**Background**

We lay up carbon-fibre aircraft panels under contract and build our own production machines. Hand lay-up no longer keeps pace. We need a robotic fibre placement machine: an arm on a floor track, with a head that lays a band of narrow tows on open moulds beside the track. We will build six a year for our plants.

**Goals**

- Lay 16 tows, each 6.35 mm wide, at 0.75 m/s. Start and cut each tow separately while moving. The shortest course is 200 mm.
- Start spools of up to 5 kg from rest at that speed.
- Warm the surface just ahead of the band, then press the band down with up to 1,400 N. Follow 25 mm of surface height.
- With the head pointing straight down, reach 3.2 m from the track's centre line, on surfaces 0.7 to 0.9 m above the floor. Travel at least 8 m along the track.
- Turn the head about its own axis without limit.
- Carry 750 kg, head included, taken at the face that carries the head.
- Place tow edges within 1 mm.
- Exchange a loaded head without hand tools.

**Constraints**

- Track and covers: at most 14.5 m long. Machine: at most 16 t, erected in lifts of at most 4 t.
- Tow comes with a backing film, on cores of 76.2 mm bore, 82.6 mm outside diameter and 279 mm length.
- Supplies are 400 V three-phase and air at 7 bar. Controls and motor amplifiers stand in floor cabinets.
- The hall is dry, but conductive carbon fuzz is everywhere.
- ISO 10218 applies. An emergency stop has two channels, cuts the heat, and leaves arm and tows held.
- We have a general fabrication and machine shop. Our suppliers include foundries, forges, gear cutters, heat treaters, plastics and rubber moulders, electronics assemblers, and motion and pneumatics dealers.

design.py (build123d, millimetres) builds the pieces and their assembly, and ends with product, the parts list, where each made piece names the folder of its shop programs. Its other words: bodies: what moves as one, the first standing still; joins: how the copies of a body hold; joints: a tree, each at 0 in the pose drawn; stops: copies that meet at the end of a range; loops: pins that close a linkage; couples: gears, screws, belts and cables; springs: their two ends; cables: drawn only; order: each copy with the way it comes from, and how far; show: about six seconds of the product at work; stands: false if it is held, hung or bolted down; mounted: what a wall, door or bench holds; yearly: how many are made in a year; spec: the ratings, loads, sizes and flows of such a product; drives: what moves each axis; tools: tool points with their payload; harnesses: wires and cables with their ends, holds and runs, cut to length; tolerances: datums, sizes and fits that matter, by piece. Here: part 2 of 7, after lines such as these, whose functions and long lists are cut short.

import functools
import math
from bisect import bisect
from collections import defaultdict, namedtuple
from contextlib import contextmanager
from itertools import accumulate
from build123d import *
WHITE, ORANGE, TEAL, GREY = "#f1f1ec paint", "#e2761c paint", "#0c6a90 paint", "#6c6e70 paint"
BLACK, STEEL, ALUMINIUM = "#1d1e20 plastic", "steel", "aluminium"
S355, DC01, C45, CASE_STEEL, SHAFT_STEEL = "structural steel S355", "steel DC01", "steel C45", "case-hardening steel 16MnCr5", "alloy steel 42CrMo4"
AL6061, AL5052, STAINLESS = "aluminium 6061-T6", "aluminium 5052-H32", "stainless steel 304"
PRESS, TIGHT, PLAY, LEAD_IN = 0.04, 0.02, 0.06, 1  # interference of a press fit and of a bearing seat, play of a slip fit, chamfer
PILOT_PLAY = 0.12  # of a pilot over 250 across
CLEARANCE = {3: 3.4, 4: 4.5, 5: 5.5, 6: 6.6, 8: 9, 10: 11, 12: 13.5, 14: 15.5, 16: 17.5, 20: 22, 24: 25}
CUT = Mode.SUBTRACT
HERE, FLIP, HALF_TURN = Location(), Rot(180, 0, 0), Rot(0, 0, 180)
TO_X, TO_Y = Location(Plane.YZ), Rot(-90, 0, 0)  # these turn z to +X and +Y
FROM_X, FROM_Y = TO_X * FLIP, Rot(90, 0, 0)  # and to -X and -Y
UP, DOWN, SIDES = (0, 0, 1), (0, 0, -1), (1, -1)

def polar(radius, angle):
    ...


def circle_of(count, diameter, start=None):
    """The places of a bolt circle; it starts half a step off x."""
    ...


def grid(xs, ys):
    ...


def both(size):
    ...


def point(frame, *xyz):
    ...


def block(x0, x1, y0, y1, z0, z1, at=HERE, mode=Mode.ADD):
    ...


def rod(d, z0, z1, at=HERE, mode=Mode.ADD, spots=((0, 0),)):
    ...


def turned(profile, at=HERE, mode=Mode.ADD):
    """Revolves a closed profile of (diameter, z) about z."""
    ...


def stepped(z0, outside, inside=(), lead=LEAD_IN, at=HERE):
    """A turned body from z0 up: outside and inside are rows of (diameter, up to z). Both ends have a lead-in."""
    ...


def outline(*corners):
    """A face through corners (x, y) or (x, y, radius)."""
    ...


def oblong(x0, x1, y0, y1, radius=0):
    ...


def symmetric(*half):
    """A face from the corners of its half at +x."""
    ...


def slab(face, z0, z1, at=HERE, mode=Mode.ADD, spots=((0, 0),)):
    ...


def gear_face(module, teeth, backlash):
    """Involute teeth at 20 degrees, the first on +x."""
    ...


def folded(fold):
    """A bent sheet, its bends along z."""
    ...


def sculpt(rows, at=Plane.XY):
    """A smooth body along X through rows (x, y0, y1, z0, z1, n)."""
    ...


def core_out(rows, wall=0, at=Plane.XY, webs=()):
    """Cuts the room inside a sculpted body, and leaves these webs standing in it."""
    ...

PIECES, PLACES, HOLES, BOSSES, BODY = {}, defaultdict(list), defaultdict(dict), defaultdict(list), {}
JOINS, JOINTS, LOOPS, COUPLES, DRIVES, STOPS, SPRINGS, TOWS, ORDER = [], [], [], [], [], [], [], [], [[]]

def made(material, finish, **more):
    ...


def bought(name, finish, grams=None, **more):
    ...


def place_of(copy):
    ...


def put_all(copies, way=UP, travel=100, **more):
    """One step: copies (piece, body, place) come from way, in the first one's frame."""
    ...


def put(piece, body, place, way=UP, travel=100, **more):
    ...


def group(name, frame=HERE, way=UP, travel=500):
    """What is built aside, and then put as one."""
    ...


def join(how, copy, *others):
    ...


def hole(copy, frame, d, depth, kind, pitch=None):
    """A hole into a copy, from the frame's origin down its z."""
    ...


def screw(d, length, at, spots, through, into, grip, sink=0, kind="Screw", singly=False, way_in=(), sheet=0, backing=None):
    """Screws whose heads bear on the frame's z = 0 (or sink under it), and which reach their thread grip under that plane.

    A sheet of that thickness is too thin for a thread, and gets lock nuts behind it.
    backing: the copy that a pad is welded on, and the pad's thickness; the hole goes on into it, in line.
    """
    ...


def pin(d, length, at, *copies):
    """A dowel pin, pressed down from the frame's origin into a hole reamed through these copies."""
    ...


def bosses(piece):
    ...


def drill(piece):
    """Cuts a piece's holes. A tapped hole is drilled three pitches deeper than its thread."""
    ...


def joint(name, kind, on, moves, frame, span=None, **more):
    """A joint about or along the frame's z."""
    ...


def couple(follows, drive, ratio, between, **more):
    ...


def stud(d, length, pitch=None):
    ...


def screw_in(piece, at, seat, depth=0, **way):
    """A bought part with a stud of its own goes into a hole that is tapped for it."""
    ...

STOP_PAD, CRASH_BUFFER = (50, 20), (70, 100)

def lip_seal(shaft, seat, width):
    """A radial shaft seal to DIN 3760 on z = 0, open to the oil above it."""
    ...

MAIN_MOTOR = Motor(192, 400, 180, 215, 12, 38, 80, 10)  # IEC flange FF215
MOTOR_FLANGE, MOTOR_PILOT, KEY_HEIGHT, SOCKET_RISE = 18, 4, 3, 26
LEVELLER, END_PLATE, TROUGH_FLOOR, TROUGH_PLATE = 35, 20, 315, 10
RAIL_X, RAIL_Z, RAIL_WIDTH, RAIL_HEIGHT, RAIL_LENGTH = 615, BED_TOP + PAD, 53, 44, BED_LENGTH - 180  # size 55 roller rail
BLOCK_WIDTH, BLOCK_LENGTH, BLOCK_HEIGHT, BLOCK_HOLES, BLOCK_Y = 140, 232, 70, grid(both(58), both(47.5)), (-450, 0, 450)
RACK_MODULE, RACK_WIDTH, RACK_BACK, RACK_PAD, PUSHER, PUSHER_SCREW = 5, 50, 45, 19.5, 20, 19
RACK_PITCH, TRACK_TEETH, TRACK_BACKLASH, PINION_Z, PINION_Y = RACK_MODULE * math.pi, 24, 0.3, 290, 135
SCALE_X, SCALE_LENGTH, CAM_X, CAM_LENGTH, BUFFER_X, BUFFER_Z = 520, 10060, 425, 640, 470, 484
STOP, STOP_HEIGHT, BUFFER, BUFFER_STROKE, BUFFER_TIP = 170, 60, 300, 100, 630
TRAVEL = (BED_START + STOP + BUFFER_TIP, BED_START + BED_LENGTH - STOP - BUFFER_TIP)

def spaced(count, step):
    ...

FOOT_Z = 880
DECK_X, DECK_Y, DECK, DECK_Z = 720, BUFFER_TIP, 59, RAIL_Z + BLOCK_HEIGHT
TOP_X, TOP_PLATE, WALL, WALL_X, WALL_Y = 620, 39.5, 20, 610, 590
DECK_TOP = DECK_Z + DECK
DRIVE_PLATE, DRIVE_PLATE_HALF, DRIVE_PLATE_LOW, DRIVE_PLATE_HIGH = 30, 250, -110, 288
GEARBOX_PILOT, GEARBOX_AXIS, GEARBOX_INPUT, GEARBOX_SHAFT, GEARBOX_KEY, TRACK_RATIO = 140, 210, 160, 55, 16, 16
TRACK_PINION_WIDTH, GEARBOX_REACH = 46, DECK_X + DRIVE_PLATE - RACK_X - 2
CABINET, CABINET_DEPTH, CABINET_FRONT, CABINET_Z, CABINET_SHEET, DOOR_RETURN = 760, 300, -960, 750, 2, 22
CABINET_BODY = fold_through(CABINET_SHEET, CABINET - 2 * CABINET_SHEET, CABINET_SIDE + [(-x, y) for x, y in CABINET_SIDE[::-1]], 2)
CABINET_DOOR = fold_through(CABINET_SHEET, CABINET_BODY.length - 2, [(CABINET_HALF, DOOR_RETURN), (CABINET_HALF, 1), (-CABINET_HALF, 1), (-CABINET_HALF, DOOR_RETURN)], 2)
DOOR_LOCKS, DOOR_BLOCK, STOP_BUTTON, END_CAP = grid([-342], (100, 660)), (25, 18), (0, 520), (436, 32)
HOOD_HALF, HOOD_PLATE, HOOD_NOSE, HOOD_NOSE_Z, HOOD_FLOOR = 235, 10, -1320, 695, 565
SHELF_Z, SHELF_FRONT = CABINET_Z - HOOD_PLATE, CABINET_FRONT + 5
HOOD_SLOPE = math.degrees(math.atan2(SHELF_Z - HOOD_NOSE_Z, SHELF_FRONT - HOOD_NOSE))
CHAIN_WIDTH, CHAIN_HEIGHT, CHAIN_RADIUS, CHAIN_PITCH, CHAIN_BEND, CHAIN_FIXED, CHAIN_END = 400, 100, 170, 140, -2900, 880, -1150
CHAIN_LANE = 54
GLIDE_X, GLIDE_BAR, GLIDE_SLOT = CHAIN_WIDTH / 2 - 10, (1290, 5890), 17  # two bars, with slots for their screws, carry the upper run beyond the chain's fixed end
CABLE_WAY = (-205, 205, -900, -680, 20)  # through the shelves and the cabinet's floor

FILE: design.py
@made(S355, ORANGE)
def make_shelf_gusset():
    with BuildPart() as part:
        slab(outline((-WALL_Y, DECK_TOP + 1), (-WALL_Y, SHELF_Z), (SHELF_FRONT, SHELF_Z), (SHELF_FRONT, SHELF_Z - 20), (-DECK_Y, DECK_TOP + 1)), 0, HOOD_PLATE)
    return part.part


@made(S355, "#55585a paint")
def make_drive_plate():
    with BuildPart() as part:
        slab(oblong(-DRIVE_PLATE_HALF, DRIVE_PLATE_HALF, DRIVE_PLATE_LOW, DRIVE_PLATE_HIGH, 20), 0, DRIVE_PLATE)
        rod(GEARBOX_PILOT, 0, DRIVE_PLATE, mode=CUT, spots=grid(both(PINION_Y), [0]))
        drill("Drive plate")
    return part.part


TRACK_GEARBOX = "bevel planetary gearbox 16:1, 1800 Nm peak"


@bought(TRACK_GEARBOX, ORANGE, 40000)
def make_track_gearbox():
    """Flange on z = 0, output down, motor flange at +x."""
    inlet = Pos(0, 0, GEARBOX_AXIS) * TO_X
    with BuildPart() as part:
        slab(oblong(-105, 105, -105, 105, 20), 0, 22)
        stepped(-12, [(GEARBOX_PILOT - PLAY, 0), (180, 70), (188, 80), (180, 120)])
        slab(oblong(-95, 95, -95, 95, 40), GEARBOX_AXIS - 95, GEARBOX_AXIS + 85)
        rod(140, GEARBOX_AXIS, GEARBOX_AXIS + 100)
        rod(150, 0, GEARBOX_INPUT, inlet)
        slab(oblong(-96, 96, -96, 96, 14), GEARBOX_INPUT - 30, GEARBOX_INPUT, inlet)
        rod(MAIN_MOTOR.pilot, GEARBOX_INPUT - 5, GEARBOX_INPUT, inlet, CUT)
        rod(60.1, 0, GEARBOX_INPUT, inlet, CUT)
        rod(71, 49.95, 60.05, inlet, CUT)
        rod(GEARBOX_SHAFT + PLAY, -12, GEARBOX_AXIS + 41, mode=CUT)
        rod(101, 29.95, 100.05, mode=CUT)
        drill("Track gearbox")
    return part.part


@bought(TRACK_GEARBOX, STEEL, 9000)
def make_track_gearbox_output():
    with BuildPart() as part:
        stepped(-GEARBOX_REACH, [(GEARBOX_SHAFT, 30), (100, 100), (GEARBOX_SHAFT, GEARBOX_AXIS + 40)])
        block(0, GEARBOX_SHAFT / 2 + 4, *both(GEARBOX_KEY / 2 - 0.01), 3 - GEARBOX_REACH, -25)
    return part.part


def keyed_sleeve(m):
    """Cuts the seat of a motor's shaft, whose flange is on z = 0."""
    rod(m.shaft, -m.reach - 1, 0, mode=CUT)
    block(0, m.shaft / 2 + KEY_HEIGHT + 0.3, *both(m.key / 2), -m.reach - 1, 0, mode=CUT)


@bought(TRACK_GEARBOX, STEEL, 2000)
def make_track_gearbox_input():
    with BuildPart() as part:
        stepped(GEARBOX_SHAFT / 2 + 1 - GEARBOX_INPUT, [(60, 50 - GEARBOX_INPUT), (70, 60 - GEARBOX_INPUT), (60, -10)])
        keyed_sleeve(MAIN_MOTOR)
    return part.part


@made(CASE_STEEL, STEEL)
def make_track_pinion():
    with BuildPart() as part:
        slab(gear_face(RACK_MODULE, TRACK_TEETH, TRACK_BACKLASH), 0, TRACK_PINION_WIDTH)
        bore(GEARBOX_SHAFT - PRESS, 0, TRACK_PINION_WIDTH)
        block(0, GEARBOX_SHAFT / 2 + 4.3, *both(GEARBOX_KEY / 2), 0, TRACK_PINION_WIDTH, mode=CUT)
    return part.part


@bought("automatic grease lubricator 250 cm3, battery driven, on its foot", "#e8e8e0 plastic", 900, material="PA6")
def make_lubricator():
    with BuildPart() as part:
        slab(oblong(-14, 85, -35, 35, 6), 0, 8)
        stepped(4, [(30, 30), (78, 60), (72, 160), (76, 180)], at=Pos(62, 0))
        drill("Lubricator")
    return part.part


FELT_TEETH, FELT_AXLE, GREASE_PILOT, GREASE_FLANGE, GREASE_STEM = 20, 20, 40, 8, 30
GREASE_Z, FELT_END = RACK_MODULE * (TRACK_TEETH - FELT_TEETH) / 2, GEARBOX_REACH + 0.2  # over the drive pinions, and behind the drive plate's face


@bought("axle for a lubricating pinion, 20 mm, with flange, grease passage and two inlets", "zinc steel", 800)
def make_grease_applicator():
    """Its flange is on z = 0. The grease leaves the axle under the middle of the felt pinion."""
    shoulder, outlet = TRACK_PINION_WIDTH + 0.2 - GEARBOX_REACH, TRACK_PINION_WIDTH / 2 - GEARBOX_REACH
    with BuildPart() as part:
        stepped(-FELT_END, [(FELT_AXLE - PLAY, shoulder), (GREASE_PILOT - 0.3, 0), (32, GREASE_STEM)], lead=0.5)
        slab(oblong(-22, 22, -38, 38, 8), 0, GREASE_FLANGE)
        rod(4, outlet - 3, GREASE_STEM - 10, mode=CUT)
        rod(3, *both(FELT_AXLE), Pos(0, 0, outlet) * TO_Y, CUT)
        rod(22, GREASE_STEM - 14, GREASE_STEM - 10, mode=CUT)
        rod(3, GREASE_STEM - 10, GREASE_STEM, mode=CUT, spots=grid(both(9), [0]))
        drill("Grease applicator")
    return part.part


@bought("felt lubricating pinion, module 5, 20 teeth, 46 wide, on its plain bush", "#d8d2c0 plastic", 180, material="felt")
def make_felt_pinion():
    """It rolls in the rack between the drive pinions, and greases both flanks of every tooth."""
    with BuildPart() as part:
        slab(gear_face(RACK_MODULE, FELT_TEETH, 0.05), 0, TRACK_PINION_WIDTH)
        bore(FELT_AXLE, 0, TRACK_PINION_WIDTH)
    return part.part


@made(DC01, WHITE)
def make_cabinet_body():
    with BuildPart() as part:
        folded(CABINET_BODY)
        drill("Cabinet body")
    return part.part


@made(DC01, WHITE)
def make_cabinet_roof():
    with BuildPart() as part:
        slab(oblong(-CABINET / 2, CABINET / 2, 0, CABINET_DEPTH, 4), 0, CABINET_SHEET)
    return part.part


@made(DC01, WHITE)
def make_cabinet_floor():
    with BuildPart() as part:
        slab(oblong(-CABINET / 2, CABINET / 2, 0, CABINET_DEPTH, 4), 0, CABINET_SHEET)
        slab(oblong(*CABLE_WAY), 0, CABINET_SHEET, Pos(0, -CABINET_FRONT), CUT)
        drill("Cabinet floor")
    return part.part


@made(DC01, WHITE)
def make_cabinet_door():
    with BuildPart() as part:
        folded(CABINET_DOOR)
        drill("Cabinet door")
    return part.part


@made(S355, WHITE)
def make_weld_boss():
    with BuildPart() as part:
        rod(25, 0, DOOR_RETURN - 1)
        drill("Weld boss")
    return part.part


@made(S355, WHITE)
def make_door_block():
    wide, high = DOOR_BLOCK
    with BuildPart() as part:
        block(-wide, 0, *both(wide / 2), 0, high)
        drill("Door block")
    return part.part


@bought("cabinet screw lock for a double-bit key, with M8 spindle", "#d8d8d2 plastic", 45, material="zinc", threads=stud(8, 12))
def make_door_lock():
    with BuildPart() as part:
        rod(8, -12, 0)
        slab(oblong(-14, 14, -24, 16, 4), 0, 5)
        rod(13, 1, 5, mode=CUT)
        rod(5, 0, 5)
    return part.part


@bought("emergency stop button 22 mm, 60 mm mushroom, two NC contacts 24 V 2 A", "#c81e1e plastic", 110, material="PA6", threads=[{"male": True, "d": 22, "pitch": 1, "from": [0, 0, 0], "to": [0, 0, -50]}])
def make_stop_button():
    with BuildPart() as part:
        turned([(0, -50), (22, -50), (22, 0), (70, 0), (70, 2), (30, 2), (30, 22), (60, 22), (60, 30), (44, 38), (0, 40)])
    return part.part


@bought("ring nut M22 x 1", BLACK, 4, material="PA6", threads=[{"male": False, "d": 22, "pitch": 1, "from": [0, 0, 0], "to": [0, 0, 8]}])
def make_stop_button_nut():
    with BuildPart() as part:
        stepped(0, [(32, 8)], [(22, 8)], 0.3)
    return part.part


@bought("heater isolating transformer 400 V / 230 V 5 kVA in its sealed enclosure, IP65, with two safety contactors in series, 20 A circuit breaker, and a 24 V 5 A supply ahead of them", "#c9c9c2 paint", 95000)
def make_transformer():
    with BuildPart() as part:
        block(*both(365), -950, -640, 0, 10)
        block(*both(280), -950, -660, 10, 90)
        slab(oblong(-480, 480, -1110, -660, 12), 90, 580)
        slab(oblong(-500, 500, -1125, -650, 12), 580, 605)
        drill("Transformer")
    return part.part


def chain_pins():
    """The pins of the chain as (y, z), from its fixed end round the bend to the carriage."""
    low, end = TROUGH_FLOOR + CHAIN_HEIGHT / 2, HOOD_FLOOR + HOOD_PLATE + CHAIN_HEIGHT / 2
    lying = [(y, low) for y in range(CHAIN_FIXED, CHAIN_BEND, -CHAIN_PITCH)]
    bend = [(CHAIN_BEND + y, low + CHAIN_RADIUS + z) for y, z in (polar(CHAIN_RADIUS, a) for a in range(270, 90, -45))]
    top, count = low + 2 * CHAIN_RADIUS, 12
    return lying + bend + [(CHAIN_BEND + (CHAIN_END - CHAIN_BEND) * k / count, end + (top - end) * math.cos(math.pi * min(k / 9, 1) / 2) ** 2) for k in range(count + 1)]


@bought("energy chain, polyamide, 400 x 100, radius 170, 6.1 m, for gliding, with reverse-bend links at its lowered end and end brackets", "#30343a plastic", 42000, material="PA6")
def make_energy_chain():
    pins, half, high = chain_pins(), CHAIN_WIDTH / 2, CHAIN_HEIGHT / 2
    cheek, bar, links = 20, 10, []
    for k, (a, b) in enumerate(zip(pins, pins[1:])):
        length, inset = math.dist(a, b), 3 * (k % 2)
        at = TO_X * Pos(*a) * Rot(0, 0, math.degrees(math.atan2(b[1] - a[1], b[0] - a[0]))) * Pos(length / 2, 0)
        plate = symmetric((length / 2 + 8, -high), (length / 2 + 35, -15), (length / 2 + 35, 15), (length / 2 + 8, high))
        links += [at * Pos(0, 0, z + inset) * Solid.extrude(plate, (0, 0, cheek - 2 * inset)) for z in (-half, half - cheek)]
        links += [at * Solid.make_box(34, bar, CHAIN_WIDTH - cheek, Plane((-17, y, cheek / 2 - half))) for y in (1 - high, high - 1 - bar)]
        if 0 < k < len(pins) - 2:  # separators
            links += [at * Solid.make_box(26, CHAIN_HEIGHT - bar, 4, Plane((-13, bar / 2 - high, x - 2))) for x in spaced(6, CHAIN_LANE)]
    with BuildPart() as part:
        add(links)
        for y, z in (pins[0], pins[-1]):
            block(*both(half), y - 20, y + 90, z - high, z - high + 8)
        drill("Energy chain")
    return part.part


@bought("glide bar for energy chains, polyethylene strip on an aluminium profile 100 high, run of 4600", "#30343a plastic", 11000, material="aluminium")
def make_glide_bar():
    start, end = GLIDE_BAR
    with BuildPart() as part:
        block(*both(38), start, end, 0, 4)
        slab(outline((start, 0), (end, 0), (end, CHAIN_HEIGHT), (start + 60, CHAIN_HEIGHT), (start, CHAIN_HEIGHT - 15)), *both(15), TO_X)
        drill("Glide bar")
        slab(oblong(*both(CLEARANCE[8] / 2), *both(GLIDE_SLOT / 2), 4), 0, 4, mode=CUT, spots=[h.at[:2] for h in HOLES["Glide bar"].values()])
    return part.part


def build_carriage():
    with group("carriage"):
        deck = put("Deck", "carriage", Pos(0, 0, DECK_Z))
        ends, walls, strikers = [], [], []
        for turn in (HERE, HALF_TURN):
            for x in both(BUFFER_X):
                strikers.append(join("weld", put("Striker", "carriage", turn * Pos(x, BUFFER - BUFFER_TIP, DECK_Z), DOWN), deck))
            ends.append(join("weld", put("Carriage end", "carriage", turn * Pos(0, WALL - WALL_Y, DECK_TOP) * FROM_Y, (0, 1, 0)), deck))
        for turn in (HERE, HALF_TURN):
            walls.append(join("weld", put("Carriage side", "carriage", turn * Pos(WALL_X - WALL, 0, DECK_TOP) * TO_X, (0, 1, 0), 300), deck, *ends))
        join("weld", put("Carriage top", "carriage", Pos(0, 0, FOOT_Z - TOP_PLATE)), *ends, *walls)
        ribs = (HOOD_HALF, -HOOD_HALF - HOOD_PLATE)
        cheeks = [join("weld", put("Hood cheek", "carriage", Pos(x, 0) * TO_X, (-1, 0, 0)), ends[0]) for x in ribs]
        gussets = [join("weld", put("Shelf gusset", "carriage", HALF_TURN * Pos(x, 0) * TO_X, (-1, 0, 0)), ends[1]) for x in ribs]
        join("weld", put("Hood floor", "carriage", Pos(0, 0, HOOD_FLOOR), DOWN), *cheeks)
        for turn, end, under in zip((HERE, HALF_TURN), ends, (cheeks, gussets)):
            join("weld", put("Shelf", "carriage", turn * Pos(0, 0, SHELF_Z), (0, -1, 0), 400), end, *under)
    for k, place in enumerate(PLACES["Rail block"]):
        screw(14, 80, place * Pos(0, 0, BLOCK_HEIGHT + DECK), BLOCK_HOLES, [deck], f"Rail block-{k + 1}", DECK)
    for striker in strikers:
        screw_in("Buffer", place_of(striker) * Pos(0, 0, BUFFER_Z - DECK_Z) * FROM_Y, striker, travel=BUFFER + 40)
    for end in ends:
        join("press", put("End cap", "carriage", place_of(end) * Pos(*END_CAP, WALL), travel=60), end)
    joint("track", "slide", "bed", "carriage", Pos(RAIL_X, 0, RAIL_Z + 30) * TO_Y, TRAVEL)
    STOPS.extend({"joint": "track", "at": at, "between": pair} for at, pair in zip(TRAVEL, (["Buffer-1", "Right end stop-1"], ["Buffer-3", "Right end stop-2"])))

    face = Pos(DECK_X + DRIVE_PLATE, 0, PINION_Z) * TO_X
    with group("drive plate", face, travel=200):
        plate = put("Drive plate", "carriage", face * Pos(0, 0, -DRIVE_PLATE))
        greaser = face * Pos(0, GREASE_Z)
        hole(plate, greaser, GREASE_PILOT, DRIVE_PLATE, "through")
        screw(6, 20, greaser * Pos(0, 0, GREASE_FLANGE), grid([0], both(30)), [axle := put("Grease applicator", "carriage", greaser)], plate, GREASE_FLANGE)
        felt = put("Felt pinion", "felt pinion", greaser * Pos(0, 0, -GEARBOX_REACH), DOWN)
        retain(greaser * Pos(0, 0, -FELT_END) * FLIP, axle)
    joint("felt pinion", "hinge", "carriage", "felt pinion", place_of(felt) * Pos(0, 0, TRACK_PINION_WIDTH / 2))
    couple("felt pinion", "track", 360 / (RACK_PITCH * FELT_TEETH), [felt, "Rack-1"])
    screw(16, 60, face, grid(spaced(6, 86), [DECK_Z + DECK / 2 - PINION_Z]), [plate], deck, DRIVE_PLATE)
    for y in both(172):
        pin(20, 60, face * Pos(y, DECK_Z + DECK / 2 - PINION_Z), plate, deck)
    for n, turn, s in zip("ab", (HERE, HALF_TURN), SIDES):
        at, pinion_body, rotor_body = face * turn * Pos(PINION_Y, 0), f"track pinion {n}", f"track rotor {n}"
        motor_at = at * Pos(GEARBOX_INPUT, 0, GEARBOX_AXIS) * TO_X * Rot(0, 0, -90 * s)
        meshed = at * Rot(0, 0, s * PINION_Y * 360 / (RACK_PITCH * TRACK_TEETH))
        with group(f"track drive {n}", at, UP, 120):
            case, output, sleeve = put_all([("Track gearbox", "carriage", at), ("Track gearbox output", pinion_body, meshed), ("Track gearbox input", rotor_body, motor_at)])
            pinion = join("press", put("Track pinion", pinion_body, meshed * Pos(0, 0, -GEARBOX_REACH), DOWN), output)
        screw(12, 45, at * Pos(0, 0, 22), grid(both(90), both(90)), [case], plate, 22)
        motor, rotor = put_all([("Track motor", "carriage", motor_at), ("Track rotor", rotor_body, motor_at)])
        join("press", rotor, sleeve)  # a keyed clamping hub
        screw(12, 35, motor_at * Pos(0, 0, MOTOR_FLANGE), circle_of(4, MAIN_MOTOR.circle), [], case, MOTOR_FLANGE)
        joint(pinion_body, "hinge", "carriage", pinion_body, at)
        joint(rotor_body, "hinge", "carriage", rotor_body, motor_at)
        couple(pinion_body, "track", 360 / (RACK_PITCH * TRACK_TEETH), [pinion, "Rack-1"])
        couple(rotor_body, pinion_body, s * TRACK_RATIO, [sleeve, output], unit=True)
    DRIVES.append({"joint": "track", "by": [motor, rotor], "rated": 24000, "peak": 60000, "speed": 1000, "brake": True})

    transformer = put("Transformer", "carriage", HALF_TURN * Pos(0, 0, CABINET_Z))
    screw(10, 20, HALF_TURN * Pos(0, 0, CABINET_Z + 10), grid(both(320), (-880, -720)), [transformer], "Shelf-2", 10)
    chain = put("Energy chain", "carriage", HERE, in_place="threaded")
    screw(8, 16, Pos(0, CHAIN_FIXED + 65, TROUGH_FLOOR + 8), grid(both(160), [0]), [chain], "Trough floor-2", 8)
    screw(8, 16, Pos(0, CHAIN_END + 65, HOOD_FLOOR + HOOD_PLATE + 8), grid(both(160), [0]), [chain], "Hood floor-1", 8)
    for s in SIDES:
        bar = put("Glide bar", "bed", Pos(s * GLIDE_X, 0, TROUGH_FLOOR), travel=200)
        for floor, ys in (("Trough floor-2", (-820, 0, 820, 1640)), ("Trough floor-3", (-1300, -600, 100))):
            screw(8, 12, place_of(floor) * Pos(0, 0, TROUGH_PLATE + 4), grid([s * (GLIDE_X + 27)], ys), [bar], floor, 4)
    for y in both(PINION_Y):
        at = Pos(DECK_X + DRIVE_PLATE / 2, y, PINION_Z + DRIVE_PLATE_HIGH)
        screw(6, 20, at * Pos(0, 0, 8), grid([0], both(22)), [put("Lubricator", "carriage", at)], plate, 8)


def put_cabinet():
    at = Pos(0, CABINET_FRONT, CABINET_Z)
    with group("cabinet", travel=100):
        floor = put("Cabinet floor", "carriage", at)
        shell = join("weld", put("Cabinet body", "carriage", at * Pos(0, 0, CABINET_SHEET)), floor)
        for x, z in DOOR_LOCKS:
            for piece, across in (("Weld boss", x), ("Door block", CABINET / 2 - CABINET_SHEET)):
                join("weld", put(piece, "carriage", at * FROM_Y * Pos(across, z, -DOOR_RETURN - 1)), shell)
        join("weld", put("Cabinet roof", "carriage", at * Pos(0, 0, CABINET - CABINET_SHEET)), shell)
    screw(10, 16, Pos(0, 0, CABINET_Z + CABINET_SHEET), grid(both(320), (-880, -720)), [floor], "Shelf-1", CABINET_SHEET)


def close_cabinet():
    hood = put("Hood top", "carriage", Pos(0, HOOD_NOSE, HOOD_NOSE_Z) * Rot(HOOD_SLOPE, 0, 0), (0, -1, 0), 100)
    for k, x in enumerate(both(HOOD_HALF + HOOD_PLATE / 2)):
        screw(5, 16, place_of(hood) * Pos(0, 0, 5), grid([x], (40, 320)), [hood], f"Hood cheek-{k + 1}", 5, kind="Button screw")
    at = Pos(0, CABINET_FRONT, CABINET_Z)
    with group("door", way=(0, -1, 0), travel=100):
        door = put("Cabinet door", "carriage", at * Pos(0, 0, CABINET_SHEET + 1))
        hole(door, at * FROM_Y * Pos(*STOP_BUTTON), 22.5, CABINET_SHEET, "through")  # IEC 60947 22 mm cut-out
        put("Stop button", "carriage", at * FROM_Y * Pos(*STOP_BUTTON))
        put("Stop button nut", "carriage", at * FROM_Y * Pos(*STOP_BUTTON, -CABINET_SHEET) * FLIP)
    for k, spot in enumerate(DOOR_LOCKS):
        hole(door, lock := at * FROM_Y * Pos(*spot), CLEARANCE[8], CABINET_SHEET, "through")
        screw_in("Door lock", lock, f"Weld boss-{k + 1}")
        hinge = f"Door block-{k + 1}"
        screw(6, 12, place_of(hinge) * TO_X * Pos(0, 0, CABINET_SHEET), [(0, DOOR_BLOCK[1] / 2)], [door], hinge, CABINET_SHEET, kind="Button screw")


# ---------------------------------------------------------------- The arm's axes. In each link's frame x runs outward, y to the arm's left

SHOULDER_X, SHOULDER_Z, LINK_LENGTH, ELBOW_OFFSET, FOREARM_LENGTH = 600, 1100, 1400, 65, 1600
A1, A2, A3, A5, A6 = 21, -42, 72, 57, 41
LIMITS = {1: (-150, 150), 2: (-130, 17.5), 3: (-110, 145), 4: (-180, 180), 5: (-90, 90)}
RANGES = {f"axis {axis}": tuple(limit - pose for limit in LIMITS[axis]) for axis, pose in zip(LIMITS, (A1, A2, A3, 0, A5))}

BASE = Pos(0, 0, FOOT_Z)
COLUMN = BASE * Rot(0, 0, 180 + A1)
SHOULDER = Pos(SHOULDER_X, 0, SHOULDER_Z) * TO_Y  # axis 2 in the column
LINK = COLUMN * Pos(SHOULDER_X, 0, SHOULDER_Z) * Rot(0, A2, 0)
LINK_END = Pos(LINK_LENGTH, 0, 0) * TO_Y  # axis 3 in the link arm
ARM = LINK * Pos(LINK_LENGTH, 0, 0) * Rot(0, A3, 0) * Pos(0, 0, ELBOW_OFFSET)
ELBOW = Pos(0, 0, -ELBOW_OFFSET) * TO_Y  # axis 3 in the arm housing
WRIST = ARM * Pos(FOREARM_LENGTH, 0, 0)
YOKE = WRIST * Rot(0, A5, 0)

# Hard stops: this far past each limit, a dog meets a pad. Each pair of pads: radius, height, middle angle, half the angle between their faces, length
OVERRUN, HARD_STOPS = 2, {1: (490, 397, 270, 21, CRASH_BUFFER[1]), 2: (352, 85, 90, 16, STOP_PAD[1]), 3: (324, -228, 175, 13, STOP_PAD[1])}


def stop_faces(axis, dogs=False):
    """The seats of an axis's two pads, or the faces of its dogs, in a frame about the axis; z looks out of the metal."""
    radius, z, middle, half, length = HARD_STOPS[axis]
    faces = []
    for way, limit in zip(SIDES, LIMITS[axis]):
        face = Rot(0, 0, middle + way * half - dogs * (limit - way * OVERRUN)) * Pos(radius, 0, z) * Rot(-90 * way, 0, 0)
        faces.append(face * (FLIP if dogs else Pos(0, 0, -length)))
    return faces


# ---------------------------------------------------------------- Reducers and gears
# A reducer's output face is on z = 0 and its input above. case: rows of (diameter, up to z); rim, face: (count, circle, thread) of the screws.
# Every gear runs in a closed room that is two thirds full of oil, so that it dips in any pose. Shafts leave by lip seals; flanges and motor seats have liquid gasket
# Plugs, and screws whose holes run through into a gear room, have thread sealant

Reducer = namedtuple("Reducer", "ratio case rim carrier face crank")
REDUCER_1 = Reducer(77, [(500, 150), (580, 190)], (12, 540, 20), 430, (16, 350, 20), 190)
REDUCER_2 = Reducer(153, [(474, 25), (550, 130), (640, 170)], (24, 598, 20), 440, (18, 370, 20), 110)
REDUCER_3 = Reducer(153, [(470, 60), (560, 100), (470, 180)], (16, 518, 16), 380, (20, 300, 20), 90)
REDUCER_4 = Reducer(119, [(424, 40), (480, 160), (400, 170)], (20, 452, 12), 340, (12, 270, 16), 90)
REDUCER_5 = Reducer(119, [(270, 55), (340, 125)], (16, 308, 10), 210, (16, 166, 16), 60)
MODULE, BACKLASH, PINION_TEETH, WHEEL_TEETH, BASE_WHEEL_TEETH = 3, 0.15, 24, 56, 96
PINION_WIDTH, PINION_LENGTH, WHEEL_WIDTH, WHEEL_LENGTH, WHEEL_HUB, WHEEL_PIN = 30, 56, 24, 49, 84, 37

SHAFT, INNER_SHAFT, TUBE_BORE, SLEEVE, OVERSIZE = 50, 25, 30, 40, 0.01  # turned bearing seats are k5
BUSH_SEAT, BUSH_DEPTH, BUSH_FLANGE, BUSH_LENGTH = 32, 20, 11.8, 31
GUARD_SEAL, SHAFT_SEAL, TUBE_SEAL, NOSE_SEAL, YOKE_SEAL = (130, 160, 12), (SHAFT, 72, 8), (INNER_SHAFT, 35, 7), (INNER_SHAFT, 47, 7), (120, 140, 13)  # shaft, seat, width
BASE_WHEEL_SEAT, BASE_WHEEL_SCREWS, CABLE_BORE = 150, circle_of(6, 170), 140


def length_of(reducer):
    return reducer.case[-1][1]


def reducer_case(r, name):
    """The pin ring, with the outer race of the main bearing and the lip seal."""
    length = length_of(r)
    with BuildPart() as part:
        stepped(6, [(d - PLAY, z) for d, z in r.case], [(r.carrier + 0.1, 0.3 * length - 0.03), (r.carrier + 21, 0.7 * length + 0.03), (r.carrier + 0.1, length)])
        drill(name)
    return part.part


def reducer_output(r, name):
    """The carrier, with the two cycloidal discs."""
    length = length_of(r)
    with BuildPart() as part:
        stepped(0, [(r.carrier - PLAY, 5), (r.carrier, 0.3 * length), (r.carrier + 20, 0.7 * length), (r.carrier, length - 1)], [(r.crank + 0.1, 0.3 * length - 0.03), (r.crank + 21, 0.7 * length + 0.03), (r.crank + 0.1, length - 1)])
        drill(name)
    return part.part


def crank(r):
    length = length_of(r)
    return [(r.crank, 0.3 * length), (r.crank + 20, 0.7 * length), (r.crank, length)]


BASE_REDUCER = "hollow cycloidal reducer 77:1, 25 kNm rated, 70 kNm peak, oil bath"
SHOULDER_REDUCER = "cycloidal reducer 153:1, 36 kNm rated, 90 kNm peak, oil bath"
ELBOW_REDUCER = "cycloidal reducer 153:1, 29 kNm rated, 60 kNm peak, oil bath"
ROLL_REDUCER = "hollow cycloidal reducer 119:1, 10 kNm rated, 25 kNm peak, oil bath"
TILT_REDUCER = "cycloidal reducer 119:1, 5.5 kNm rated at 10 rpm, 12.2 kNm peak, oil bath"  # the 500 size, 4.9 kNm at 15 rpm; 750 kg, head included, ask 4.2


@bought(BASE_REDUCER, STEEL, 95000)
def make_base_reducer():
    return reducer_case(REDUCER_1, "Base reducer")


@bought(BASE_REDUCER, STEEL, 135000)
def make_base_reducer_output():
    return reducer_output(REDUCER_1, "Base reducer output")


@bought(BASE_REDUCER, STEEL, 20000)
def make_base_reducer_input():
    seat = length_of(REDUCER_1) + 15
    with BuildPart() as part:
        stepped(10, [*crank(REDUCER_1)[:2], (REDUCER_1.crank, seat), (BASE_WHEEL_SEAT - PLAY, seat + 20)], [(CABLE_BORE, seat + 20)])
        drill("Base reducer input")
    return part.part


@bought(SHOULDER_REDUCER, STEEL, 120000)
def make_shoulder_reducer():
    return reducer_case(REDUCER_2, "Shoulder reducer")


@bought(SHOULDER_REDUCER, STEEL, 150000)
def make_shoulder_reducer_output():
    return reducer_output(REDUCER_2, "Shoulder reducer output")


@bought(SHOULDER_REDUCER, STEEL, 14000)
def make_shoulder_reducer_input():
    seat = length_of(REDUCER_2) + 15
    with BuildPart() as part:
        stepped(10, [*crank(REDUCER_2), (70, seat), (SHAFT, seat + WHEEL_LENGTH)])
        drill("Shoulder reducer input")
    return part.part


@bought(ELBOW_REDUCER, WHITE, 85000)
def make_elbow_reducer():
    return reducer_case(REDUCER_3, "Elbow reducer")


@bought(ELBOW_REDUCER, STEEL, 115000)
def make_elbow_reducer_output():
    return reducer_output(REDUCER_3, "Elbow reducer output")


@bought(ELBOW_REDUCER, STEEL, 10000)
def make_elbow_reducer_input():
    length = length_of(REDUCER_3)
    with BuildPart() as part:
        stepped(10, [*crank(REDUCER_3), (WHEEL_HUB, length + SLEEVE)], [(0, length), (SHAFT, length + SLEEVE)])
        drill("Elbow reducer input")
    return part.part


@bought(ROLL_REDUCER, WHITE, 70000)
def make_roll_reducer():
    return reducer_case(REDUCER_4, "Roll reducer")


@bought(ROLL_REDUCER, STEEL, 75000)
def make_roll_reducer_output():
    return reducer_output(REDUCER_4, "Roll reducer output")


@bought(ROLL_REDUCER, STEEL, 8000)
def make_roll_reducer_input():
    length = length_of(REDUCER_4)
    with BuildPart() as part:
        stepped(10, [*crank(REDUCER_4), (WHEEL_HUB, length + SLEEVE)], [(TUBE_BORE, length), (SHAFT, length + SLEEVE)])
        drill("Roll reducer input")
    return part.part


@bought(TILT_REDUCER, WHITE, 33000)
def make_tilt_reducer():
    return reducer_case(REDUCER_5, "Tilt reducer")


@bought(TILT_REDUCER, STEEL, 28000)
def make_tilt_reducer_output():
    return reducer_output(REDUCER_5, "Tilt reducer output")


@bought(TILT_REDUCER, STEEL, 3500)
def make_tilt_reducer_input():
    with BuildPart() as part:
        stepped(MITRE_NOSE - YOKE_HALF, [(INNER_SHAFT, MITRE_BACK - YOKE_HALF), (40, 10), *crank(REDUCER_5)])
        drill("Tilt reducer input")
    return part.part


@made(CASE_STEEL, STEEL)
def make_motor_pinion():
    with BuildPart() as part:
        slab(gear_face(MODULE, PINION_TEETH, BACKLASH), 0, PINION_WIDTH)
        rod(58, 0, PINION_LENGTH)
        bore(MAIN_MOTOR.shaft - PRESS, 0, PINION_LENGTH)
        block(0, MAIN_MOTOR.shaft / 2 + KEY_HEIGHT + 0.3, *both(MAIN_MOTOR.key / 2), 0, PINION_LENGTH, mode=CUT)  # DIN 6885 keyway
    return part.part


def bore(d, z0, z1):
    """A through bore with a lead-in at both ends."""
    turned([(0, z0), (d + 2 * LEAD_IN, z0), (d, z0 + LEAD_IN), (d, z1 - LEAD_IN), (d + 2 * LEAD_IN, z1), (0, z1)], mode=CUT)


@made(CASE_STEEL, STEEL)
def make_input_wheel():
    with BuildPart() as part:
        slab(gear_face(MODULE, WHEEL_TEETH, BACKLASH), 0, WHEEL_WIDTH)
        rod(WHEEL_HUB, 0, WHEEL_LENGTH)
        bore(SHAFT - PRESS, 0, WHEEL_LENGTH)
        drill("Input wheel")
    return part.part


TILT_HUB, TILT_WHEEL_LENGTH = 44, 42


@made(CASE_STEEL, STEEL)
def make_tilt_wheel():
    with BuildPart() as part:
        slab(gear_face(MODULE, WHEEL_TEETH, BACKLASH), 0, WHEEL_WIDTH)
        rod(TILT_HUB, 0, TILT_WHEEL_LENGTH)
        bore(INNER_SHAFT - PRESS, 0, TILT_WHEEL_LENGTH)
        drill("Tilt wheel")
    return part.part


@made(CASE_STEEL, STEEL)
def make_base_wheel():
    with BuildPart() as part:
        slab(gear_face(MODULE, BASE_WHEEL_TEETH, BACKLASH), 0, WHEEL_WIDTH)
        bore(BASE_WHEEL_SEAT, 0, WHEEL_WIDTH)
        drill("Base wheel")
    return part.part


MITRE_MODULE, MITRE_TEETH, MITRE_NOSE, MITRE_BACK, MITRE_HUB, MITRE_PIN = 4, 25, 40, 80, 54, 68


@bought("hardened mitre gear, module 4, 25 teeth, bore 25 U7", STEEL, 1100)
def make_mitre_gear():
    """The apex of its cone is the origin. It is shrunk on, which holds 600 Nm of the motor's 252 at most; the pin only secures it."""
    radius, toe = MITRE_MODULE * MITRE_TEETH / 2, 0.76
    flank = lambda h: 0.72 * MITRE_MODULE - h * (0.46 if h > 0 else 0.25)
    heel = [(radius + h * math.sqrt(0.5), s * flank(h), radius - h * math.sqrt(0.5)) for s in SIDES for h in (-1.5 * MITRE_MODULE, 0, MITRE_MODULE)[::s]]
    tooth = Solid.make_loft([Wire.make_polygon([Vector(p) * f for p in heel]) for f in (1, toe)], ruled=True)
    root = 1.25 * MITRE_MODULE * math.sqrt(0.5)
    cone = lambda z: (2 * z * (radius - root) / (radius + root), z)
    with BuildPart() as part:
        turned([(0, MITRE_NOSE), cone(MITRE_NOSE), cone(radius + 6), (MITRE_HUB, radius + 8), (MITRE_HUB, MITRE_BACK - 1), (33, MITRE_BACK - 1), (33, MITRE_BACK), (0, MITRE_BACK)])
        bore(INNER_SHAFT - PRESS, MITRE_NOSE, MITRE_BACK)
        add([Rot(0, 0, k * 360 / MITRE_TEETH) * tooth for k in range(MITRE_TEETH)])
        drill("Mitre gear")
    return part.part


def sealed(size, grams):
    return bought("radial shaft seal DIN 3760, {} x {} x {}, FKM".format(*size), "black rubber", grams, material="rubber FKM")


@sealed(GUARD_SEAL, 110)
def make_guard_seal():
    return lip_seal(*GUARD_SEAL)


@sealed(SHAFT_SEAL, 28)
def make_shaft_seal():
    return lip_seal(*SHAFT_SEAL)


@sealed(TUBE_SEAL, 5)
def make_tube_seal():
    return lip_seal(*TUBE_SEAL)


@sealed(NOSE_SEAL, 13)
def make_nose_seal():
    return lip_seal(*NOSE_SEAL)


@sealed(YOKE_SEAL, 75)
def make_yoke_seal():
    return lip_seal(*YOKE_SEAL)


# ---------------------------------------------------------------- Base and column

FOOT_HALF, FOOT_PLATE, BASE_TOP, BASE_WEB, BASE_WALL = 605, 45, 390, 260, 28
FOOT_BOLTS = [polar(650, corner + a) for corner in range(45, 360, 90) for a in (-12, 0, 12)]
SLEWING, SLEWING_SPLIT, SLEWING_BORE, SLEWING_HEIGHT, SLEWING_SCREWS = 870, 745, 600, 50, (16, 665, 20)
COLUMN_FOOT, COLUMN_FLANGE, MOTOR_DECK, GEAR_ROOM, CAST_WALL = 450, 776, 545, 480, 26
GUARD_LEAD, GUARD, GUARD_BORE, GUARD_LENGTH, GUARD_SEAT = 0.45, GUARD_SEAL[0], 122, MOTOR_DECK - BASE_WEB + 32, (122.8, 16)
COLUMN_PILOT = COLUMN_FOOT - 8  # a ring that centres the slewing ring outside and the reducer inside
SUMP_RADIUS, DRAIN_Z, DRAIN_FACES = 81, 90, (477, 520)
LEFT_CHEEK, RIGHT_CHEEK, LEFT_HUB, RIGHT_HUB, RING_BACK = (195, 399), (-345, -480), 710, 670, 245
SHOULDER_FACE, COVER_FACE, COVER, TRUNNION, TRUNNION_COVER, TRUNNION_PILOT, TRUNNION_SEAT = 170, 435, 660, 150, 590, 520, -450
SHOULDER_BEARING, SHOULDER_BEARING_WIDTH, TRUNNION_ABUTMENT = 225, 56, 165  # spherical roller bearing 23030
TAIL_PIVOT, PIVOT, EYE_BUSH, EYE_HALF, TAIL_HALF, LUG_RADIUS, LUG_HALF = (-700, 955), 60, 65, 40, 170, 225, 80
POST_BACK, STOP_DOG, DOG_SEAT, DOG_LUG, DOG_SCREWS, DOG_DOWELS = -120, (80, 110), 472, 132, grid(both(38), both(19)), grid([0], both(18))
UPRIGHT = Plane((0, 0, 0), x_dir=(0, 0, 1), z_dir=(0, 1, 0))
# z, x from and to, y from and to, fullness
COLUMN_ROWS = [(490, -380, 380, -380, 380, 2), (600, -352, 530, -408, 384, 2.6), (720, -305, 735, -445, 388, 3.6), (900, -215, 860, -468, 388, 5), (1100, -55, 905, -470, 388, 6), (1260, 175, 865, -470, 388, 6), (1385, 425, 740, -470, 388, 6)]
# x, y from and to, z from and to, fullness
TAIL_ROWS = [(-735, -158, 158, 842, 1064, 5), (-590, -172, 172, 668, 1060, 4.5), (-440, -196, 196, 545, 1064, 4), (-280, -230, 230, 500, 1082, 4), (-20, -280, 280, 500, 1120, 4)]
THROAT, THROAT_FILLET = [(-105, 690, 130), (1100, 690), (1100, 1600), (-105, 1600)], 120
CHEEK_WINDOW = [(135, 1090, 30), (-20, 960, 200), (-135, 775, 34), (175, 830, 50)]
TAIL_WINDOW = [(-335, 890, 25), (-632, 882, 18), (-632, 842, 18), (-375, 785, 30)]


@made("cast steel", GREY)
def make_base():
    cone, neck = 1060, 890
    with BuildPart() as part:
        slab(oblong(-FOOT_HALF, FOOT_HALF, -FOOT_HALF, FOOT_HALF, 260), 0, FOOT_PLATE)
        turned([(0, 20), (cone, 20), (neck, BASE_TOP - 40), (neck, BASE_TOP + 5), (0, BASE_TOP + 5)])
        for corner in range(45, 360, 90):
            for side in SIDES:
                slab(outline((440, 20), (635, 20), (635, FOOT_PLATE + 15), (485, 235), (440, 235)), *both(13), Rot(0, 0, corner + 21 * side) * FROM_Y)
        for face, way in zip(stop_faces(1), SIDES):  # two ribs, back to back, carry the crash buffers
            slab(outline(*[(x, -way * z) for x, z in ((-75, -170), (-20, -170), (38, -42), (38, 38), (-75, 38))]), -105, 0, face)
        rod(neck + 6, BASE_TOP + 5, COLUMN_FOOT, mode=CUT)
        turned([(0, 0), (cone - 2 * BASE_WALL + 10, 0), (cone - 2 * BASE_WALL - 96, BASE_WEB - 50), (cone - 2 * BASE_WALL - 140, BASE_WEB - 32), (0, BASE_WEB - 32)], mode=CUT)
        turned([(0, BASE_WEB + 5), (820, BASE_WEB + 5), (856, BASE_WEB + 28), (830, BASE_TOP - 58), (790, BASE_TOP - 45), (730, BASE_TOP - 40), (730, BASE_TOP + 5), (0, BASE_TOP + 5)], mode=CUT)
        bosses("Base")
        seats("Base")
        drill("Base")
    return part.part


# Ground seats of the castings: frame, diameter, z at the mouth and z at the other end
SEATS = {"Base": [(HERE, SLEWING, BASE_TOP + 5, BASE_TOP), (HERE, REDUCER_1.carrier, BASE_WEB + 5, BASE_WEB), (HERE, GUARD - 2 * PRESS, BASE_WEB, BASE_WEB - 32)]}


def seats(piece):
    for frame, d, mouth, end in SEATS[piece]:
        rod(d, mouth, end, frame, CUT)


SLEWING_RING = "sealed crossed roller slewing bearing 600 x 870 x 60"


@bought(SLEWING_RING, GREY, 55000)
def make_slewing_ring_outer():
    with BuildPart() as part:
        stepped(0, [(SLEWING - PLAY, SLEWING_HEIGHT)], [(SLEWING_SPLIT + 0.1, 19.97), (SLEWING_SPLIT + 31, 40.03), (SLEWING_SPLIT + 0.1, SLEWING_HEIGHT)])
        drill("Slewing ring outer")
    return part.part


@bought(SLEWING_RING, STEEL, 63000)
def make_slewing_ring_inner():
    top = COLUMN_FOOT - BASE_TOP
    with BuildPart() as part:
        stepped(top - SLEWING_HEIGHT, [(SLEWING_SPLIT, 20), (SLEWING_SPLIT + 30, 40), (SLEWING_SPLIT, top)], [(SLEWING_BORE, top)])
        drill("Slewing ring inner")
    return part.part


@made("hardened shaft steel", STEEL)
def make_cable_guard():
    seat, deep = GUARD_SEAT
    with BuildPart() as part:  # hollow precision shaft, ground h6 as sold, on which the column's seal runs
        stepped(0, [(GUARD, GUARD_LENGTH)], [(seat, deep), (GUARD_BORE, GUARD_LENGTH - deep), (seat, GUARD_LENGTH)], 0)
        chamfer(part.edges().filter_by(GeomType.CIRCLE).group_by(SortBy.RADIUS)[-1], GUARD_LEAD)
    return part.part


@made("acetal (POM)", "#e8e8e0 plastic")
def make_cable_bush():
    seat, deep = GUARD_SEAT[0] + 2 * PRESS, GUARD_SEAT[1] - 1
    with BuildPart() as part:  # flared, so that the cables meet no edge at the guard's ends
        turned([(seat - 2, -deep), (seat, 1 - deep), (seat, 0), (GUARD + 2, 0), (GUARD + 2, 14), (GUARD - 4, 14), (118, 10), (113, 3), (112, -4), (112, 6 - deep), (116, -deep)])
    return part.part


def motor_spots(teeth, angles):
    return [polar(MODULE * (teeth + PINION_TEETH) / 2, a) for a in angles]


def motor_seats(frame, face, wall, teeth, angles):
    return [seat for spot in motor_spots(teeth, angles) for seat in ((frame * Pos(*spot), MAIN_MOTOR.pilot, face, face - 5), (frame * Pos(*spot), 100, face - 5, face - wall))]


BASE_MOTORS, SHOULDER_MOTORS, ELBOW_MOTORS, ROLL_MOTOR, TILT_MOTOR = (90, 270), (3, 163), (8, 160), -150, 7  # where they stand round their wheels
SEATS["Column"] = [
    *motor_seats(HERE, MOTOR_DECK, 25, BASE_WHEEL_TEETH, BASE_MOTORS),
    (HERE, REDUCER_1.case[-1][0], COLUMN_PILOT, COLUMN_FOOT),
    (HERE, GUARD_SEAL[1], MOTOR_DECK - 25, MOTOR_DECK - 25 + GUARD_SEAL[2]),
    (SHOULDER, 640, LEFT_CHEEK[1], SHOULDER_FACE + 130),
    (SHOULDER, 550, SHOULDER_FACE + 130, RING_BACK),
    (SHOULDER, TRUNNION_COVER + 2, RIGHT_CHEEK[1], TRUNNION_SEAT),
    (SHOULDER, TRUNNION_PILOT, TRUNNION_SEAT, TRUNNION_SEAT + 45),
    *((Pos(TAIL_PIVOT[0], 0, TAIL_PIVOT[1]) * TO_Y, PIVOT - PRESS, s * (TAIL_HALF - 25), s * (EYE_HALF + 0.5)) for s in SIDES),
]


@made("cast steel", WHITE)
def make_column():
    pivot = Pos(TAIL_PIVOT[0], 0, TAIL_PIVOT[1]) * TO_Y
    with BuildPart() as part:
        sculpt(COLUMN_ROWS, at=UPRIGHT)
        sculpt(TAIL_ROWS)
        core_out([(485, *COLUMN_ROWS[0][1:]), *COLUMN_ROWS[1:-1], (1340, 325, 795, -470, 388, 6)], CAST_WALL, UPRIGHT)
        core_out([*TAIL_ROWS[:-1], (0, *TAIL_ROWS[-1][1:])], CAST_WALL)
        with BuildPart(mode=CUT) as throat:  # the link arm swings in it; its inside corners are round
            slab(outline(*THROAT), -LEFT_CHEEK[0] - 5, -RIGHT_CHEEK[0] + 5, FROM_Y)
            fillet(throat.edges().filter_by(Axis.Y, reverse=True), THROAT_FILLET)
        slab(oblong(-900, 0, 815, 1300, 40), *both(95), FROM_Y, CUT)
        turned([(0, COLUMN_FOOT), (COLUMN_FLANGE, COLUMN_FOOT), (COLUMN_FLANGE, 505), (COLUMN_FLANGE - 60, 515), (580, 515), (580, MOTOR_DECK - 10), (0, MOTOR_DECK - 10)])
        slab(oblong(-105, 105, -285, 285, 25), 500, MOTOR_DECK)
        for (inner, outer), hub, way in ((LEFT_CHEEK, LEFT_HUB, 1), (RIGHT_CHEEK, RIGHT_HUB, -1)):
            turned([(0, inner), (hub - 10, inner), (hub, inner + 5 * way), (hub, outer - 18 * way), (hub - 10, outer - 6 * way), (hub - 36, outer), (0, outer)], SHOULDER)
        turned([(0, LEFT_CHEEK[0]), (660, LEFT_CHEEK[0]), (654, RING_BACK - 12), (630, RING_BACK), (0, RING_BACK)], SHOULDER, CUT)
        rod(RIGHT_HUB - 2 * CAST_WALL - 30, RIGHT_CHEEK[0], TRUNNION_SEAT + 45, SHOULDER, CUT)
        for turn in (HERE, FLIP):
            turned([(0, EYE_HALF + 0.5), (110, EYE_HALF + 0.5), (130, 90), (246, 90), (246, TAIL_HALF - 16), (236, TAIL_HALF - 5), (214, TAIL_HALF), (0, TAIL_HALF)], pivot * turn)
            turned([(0, TAIL_HALF), (135, TAIL_HALF), (105, TAIL_HALF - 25), (0, TAIL_HALF - 25)], pivot * turn, CUT)
        slab(outline(*CHEEK_WINDOW), *both(600), FROM_Y, CUT)
        slab(outline(*TAIL_WINDOW), *both(600), FROM_Y, CUT)
        slab(outline((-372, 470), (-500, 470, 25), (-530, 612), (-372, 530)), *both(30), FROM_Y)  # lifting eye, which carries the read head
        rod(45, *both(40), Pos(-465, 0, 515) * TO_Y, CUT)
        slab(oblong(-45, 45, -28, 28, 12), -45, 0, Pos(*STACK_LIGHT))
        slab(oblong(-32, 32, -14, 45, 6), 0, 24, reading(SHOULDER, 2, *SHOULDER_READER))
        rod(SLEWING_BORE - PLAY, COLUMN_PILOT, COLUMN_FOOT)
        reach = HARD_STOPS[1][0] + STOP_DOG[0] / 2
        slab(outline((-370, DOG_SEAT), (-reach, DOG_SEAT), (-reach, 535), (-392, 610)), *both(DOG_LUG / 2), TO_X)  # carries the dog of axis 1
        post = [tuple(point(face, x, 0))[:2] for face, way in zip(stop_faces(2), SIDES) for x in both(28 * way)]
        slab(outline(*post[:2], (0, HUB_DIAMETER / 2 + 12), *post[2:], (60, 422), (POST_BACK, 510), (POST_BACK, 440)), 48, 122, SHOULDER)  # post of the pads of axis 2
        bosses("Column")
        rod(GEAR_ROOM, COLUMN_FOOT, MOTOR_DECK - 25, mode=CUT)
        rod(GUARD + 6, COLUMN_FOOT, MOTOR_DECK, mode=CUT)
        seats("Column")
        drill("Column")
    return part.part


@made(C45, WHITE)
def make_stop_dog():
    """A buffer's 200 kN put 204 MPa of shear on its two dowels, and 73 kN on each far screw, which is tightened to 190."""
    (wide, high), face = STOP_DOG, stop_faces(1, dogs=True)[0].position
    with BuildPart() as part:  # its ends point at axis 1
        slab(symmetric(*[(face.X / face.Y * (HARD_STOPS[1][0] + y), y) for y in both(-wide / 2)]), -high, 0)
        drill("Stop dog")
    return part.part


STACK_LIGHT, SHOULDER_READER = (-690, 128, 1085), (140, LEFT_CHEEK[0])
OIL_PORTS, OIL_LEVEL = 250, 19  # radius of the plugs in the shoulder cover; the level plug stands this many degrees over the axis, at two thirds full
SEATS["Shoulder cover"] = motor_seats(HERE, COVER_FACE, 25, WHEEL_TEETH, SHOULDER_MOTORS)


@made("ductile iron", WHITE)
def make_shoulder_cover():
    foot, lip = SHOULDER_FACE + length_of(REDUCER_2), LEFT_CHEEK[1] + 1
    with BuildPart() as part:
        turned([(556, foot), (640 - PLAY, foot), (640 - PLAY, lip), (COVER, lip), (COVER - 2, COVER_FACE - 7), (COVER - 16, COVER_FACE), (0, COVER_FACE), (0, COVER_FACE - 25), (530, COVER_FACE - 25), (550, COVER_FACE - 35)])
        seats("Shoulder cover")
        drill("Shoulder cover")
    return part.part


@made("ductile iron", WHITE)
def make_trunnion_cover():
    """z = 0 is its seat in the right cheek; the trunnion points down."""
    face, reach = TRUNNION_SEAT - RIGHT_CHEEK[1], HUB[0] - TRUNNION_SEAT
    end = -reach - SHOULDER_BEARING_WIDTH
    with BuildPart() as part:
        turned([(0, end), (TRUNNION + TIGHT, end), (TRUNNION + TIGHT, -reach), (TRUNNION_ABUTMENT, -reach), (230, -20), (TRUNNION_PILOT - PILOT_PLAY, -12), (TRUNNION_PILOT - PILOT_PLAY, 0), (TRUNNION_COVER, 0), (TRUNNION_COVER - 2, face), (0, face)])
        turned([(0, end), (100, end), (90, -12), (0, -12)], mode=CUT)
        for a in (90, 210, 330):
            slab(outline((35, 0, 150), (145, -195, 14), (255, 0, 170), (145, 195, 14)), face - 20, face, Rot(0, 0, a), CUT)
        drill("Trunnion cover")
    return part.part


BALANCER = "hydropneumatic counterbalance cylinder 140 x 330, 140 kN, with nitrogen accumulator"
BALANCER_BODY, BALANCER_ROD = 730, 1020


@bought(BALANCER, TEAL, 62000)
def make_balancer():
    """Its eye is on the z axis and its barrel along x."""
    with BuildPart() as part:
        rod(120, *both(EYE_HALF))
        block(0, 90, *both(45), *both(EYE_HALF - 2))
        stepped(80, [(150, 140), (140, BALANCER_BODY - 50), (150, BALANCER_BODY)], [(0, 100), (110.1, BALANCER_BODY - 50), (60.1, BALANCER_BODY)], at=TO_X)
        stepped(135, [(124, 480)], lead=30, at=Pos(0, 125) * TO_X)
        rod(EYE_BUSH - PRESS, *both(EYE_HALF), mode=CUT)
    return part.part


@bought(BALANCER, "chrome", 19000)
def make_balancer_rod():
    with BuildPart() as part:
        rod(110, *both(EYE_HALF))
        stepped(40, [(60, BALANCER_ROD - 40), (110, BALANCER_ROD)], at=FROM_X)
        rod(EYE_BUSH - PRESS, *both(EYE_HALF), mode=CUT)
    return part.part


@made(SHAFT_STEEL, WHITE)
def make_tail_pin():
    with BuildPart() as part:
        stepped(0, [(PIVOT + PRESS, 2 * (TAIL_HALF - 25))])
        drill("Tail pin")
    return part.part


@bought("PTFE-lined plain bearing bush ISO 3547, 60 x 65 x 80", STEEL, 300)
def make_eye_bush():
    with BuildPart() as part:  # 29 MPa at the cylinder's full force
        stepped(-EYE_HALF, [(EYE_BUSH, EYE_HALF)], [(PIVOT + PRESS + PLAY, EYE_HALF)], 0.5)
    return part.part


@made(SHAFT_STEEL, STEEL)
def make_lug_pin():
    with BuildPart() as part:
        stepped(0, [(PIVOT + PRESS, 2 * LUG_HALF)])
        drill("Lug pin")
    return part.part


@bought("stack light 24 V LED red amber green, 50 mm, on a pole", "#d86a20 plastic", 600, material="PC")
def make_stack_light():
    with BuildPart() as part:
        slab(oblong(-42, 42, -25, 25, 10), 0, 8)
        stepped(4, [(26, 85), (54, 125), (50, 160), (53, 164), (50, 199), (53, 203), (50, 238), (53, 246)])
        drill("Stack light")
    return part.part


# ---------------------------------------------------------------- Link arm

HUB, HUB_DIAMETER, ELBOW_FACE, LINK_BACK, LINK_WEB, LINK_HEAD = (-335, 145), 630, -300, -490, 45, 464
LINK_ROWS = [(100, -326, 138, -282, 282, 4), (300, -328, 120, -250, 240, 4), (450, -330, 30, -228, 205, 4), (600, -350, -116, -208, 186, 4), (760, -404, -222, -192, 176, 4), (950, -450, -272, -184, 174, 4), (1150, -474, -296, -192, 186, 4), (1400, -480, -312, -214, 214, 4)]
LINK_HOLE, CABLE_SLOT, CABLE_WINDOW = (426, 18), (-260, -120), (590, 900)
ROD_HIGH, ROD_LOW = (Pos(0, 0, -LUG_RADIUS) * Rot(0, -angle, 0) for angle in (59, 197))  # the balancer's rod lies along x when axis 2 is on its stops
ROD_GROOVE, EYE_POCKET, ROD_SLOT_END = 72, 122, 254
HUB_WEB, HUB_FLOOR, WEB_WINDOW = 78, 262, (160, 460, -280, -130, 70)  # a web ahead of the rod closes the slotted hub; the cables pass its window
SEATS["Link arm"] = [(TO_Y, REDUCER_2.carrier, SHOULDER_FACE + 5, SHOULDER_FACE), (TO_Y, SHOULDER_BEARING - TIGHT, HUB[0], HUB[0] + SHOULDER_BEARING_WIDTH), (LINK_END, REDUCER_3.carrier, ELBOW_FACE + 5, ELBOW_FACE), *((Pos(0, 0, -LUG_RADIUS) * TO_Y, PIVOT - PRESS, s * LUG_HALF, s * (EYE_HALF + 0.5)) for s in SIDES)]
LINK_READER, LINK_PAD = (197, -262), TO_Y * Rot(0, 0, 72) * Pos(HUB_DIAMETER / 2 + 4, 0, -40) * TO_X


def hub_walls():
    """What stands inside the link arm's hub: the web, a floor under the balancer's pin, and the bearing's boss"""
    top = HUB[0] + SHOULDER_BEARING_WIDTH + 14
    with BuildPart() as walls:
        slab(oblong(-300, 900, -400, 200), -HUB_WEB - CAST_WALL, -HUB_WEB, ROD_HIGH)
        slab(oblong(*WEB_WINDOW), -HUB_WEB - CAST_WALL, -HUB_WEB, ROD_HIGH, CUT)
        block(-300, 200, -400, 200, -400, -HUB_FLOOR)
        turned([(0, HUB[0]), (366, HUB[0]), (270, top), (0, top)], TO_Y)
    return walls.part


@made("cast steel", WHITE)
def make_link_arm():
    room, walls = HUB_DIAMETER - 2 * CAST_WALL, hub_walls()
    rod_slot = [polar(200, ROD_SLOT_END), *(tuple(point(ROD_HIGH, x, 0, 12 - HUB_WEB))[::2] for x in (170, 800)), polar(1400, 130), polar(700, ROD_SLOT_END)]
    cable_slot = [(-400, -400), (-40, -400), (-40, 0), (150, 400), (-400, 400)]
    with BuildPart() as part:
        sculpt(LINK_ROWS)
        turned([(0, HUB[0]), (HUB_DIAMETER - 12, HUB[0]), (HUB_DIAMETER, HUB[0] + 6), (HUB_DIAMETER, HUB[1] - 6), (HUB_DIAMETER - 12, HUB[1]), (480, HUB[1]), (480, SHOULDER_FACE + 5), (0, SHOULDER_FACE + 5)], TO_Y)
        turned([(0, LINK_BACK), (LINK_HEAD - 16, LINK_BACK), (LINK_HEAD, LINK_BACK + 8), (LINK_HEAD, ELBOW_FACE - 3), (LINK_HEAD - 16, ELBOW_FACE + 5), (0, ELBOW_FACE + 5)], LINK_END)
        core_out([(90, *LINK_ROWS[0][1:]), *LINK_ROWS[1:-1]], CAST_WALL, webs=[walls])
        with BuildPart(mode=CUT):
            turned([(0, HUB[0] + 26), (room - 30, HUB[0] + 26), (room, HUB[0] + 41), (room, HUB[1] - 38), (room - 30, HUB[1] - 23), (0, HUB[1] - 23)], TO_Y)
            add(walls, mode=CUT)
        rod(200, HUB[0], SHOULDER_FACE, TO_Y, CUT)
        turned([(0, LINK_BACK), (396, LINK_BACK), (386, ELBOW_FACE - LINK_WEB - 12), (362, ELBOW_FACE - LINK_WEB), (0, ELBOW_FACE - LINK_WEB)], LINK_END, CUT)
        rod(220, LINK_BACK, ELBOW_FACE, LINK_END, CUT)
        slab(outline((-140, 268), (0, 304), (140, 268), (0, 470, 75)), 55, 115, TO_Y * HALF_TURN)  # stop lug
        for face in stop_faces(2, dogs=True):
            slab(outline((-55, 0), (28, 0), (22, -60), (-80, -125)), *both(28), TO_Y * face * FROM_Y)
        seats_3 = [tuple(point(face, x, 0))[:2] for face, way in zip(stop_faces(3), SIDES) for x in both(28 * way)]
        slab(outline(*seats_3), ELBOW_FACE - 10, ARM_RIGHT - 3, LINK_END)  # post of the pads of axis 3: 100 MPa at the drive's peak torque
        slab(oblong(-75, 75, -60, 60, 15), -24, 0, LINK_PAD)  # for further equipment
        for y in (EYE_HALF + 0.5, -LUG_HALF):  # ears of the balancer's pin
            slab(outline((-125, 275), (0, LUG_RADIUS - 85, 58), (125, 275), (0, 305)), y, y + LUG_HALF - EYE_HALF - 0.5, TO_Y)
        rod(PIVOT + 6, HUB[0], HUB[0] + 30, TO_Y, CUT, [(0, LUG_RADIUS)])
        for corners, sides, radius in ((rod_slot, both(EYE_HALF + 4), 40), (cable_slot, (-CABLE_SLOT[1], -CABLE_SLOT[0]), 65)):
            with BuildPart(mode=CUT) as slot:  # its ends are round
                slab(outline(*corners), *sides, FROM_Y)
                fillet(slot.edges().filter_by(Axis.Y, reverse=True), radius)
        rod(EYE_POCKET, *both(EYE_HALF + 0.5), TO_Y, CUT, [(0, LUG_RADIUS)])
        rod(ROD_GROOVE, 0, 250, ROD_LOW * TO_X, CUT)
        rod(160, -110, 200, TO_Y, CUT, [LINK_HOLE])
        slab(oblong(*CABLE_WINDOW, -60, 60, 55), -500, -295, TO_Y, CUT)
        slab(oblong(-36, 36, -20, 20, 8), -48, 0, reading(LINK_END, 3, *LINK_READER))
        bosses("Link arm")
        seats("Link arm")
        drill("Link arm")
    return part.part


@made(DC01, WHITE)
def make_link_cover():
    with BuildPart() as part:
        rod(LINK_HEAD - 22, 0, 3)
        drill("Link cover")
    return part.part


@made(AL5052, WHITE)
def make_link_cover_frame():
    with BuildPart() as part:
        stepped(0, [(LINK_HEAD - 22, 5)], [(LINK_HEAD - 68, 5)], 0)
        for angle in (60, 180, 300):
            block(0, LINK_HEAD / 2 - 25, *both(12), 0, 5, Rot(0, 0, angle))
        rod(70, 0, 5)
        drill("Link cover frame")
    return part.part
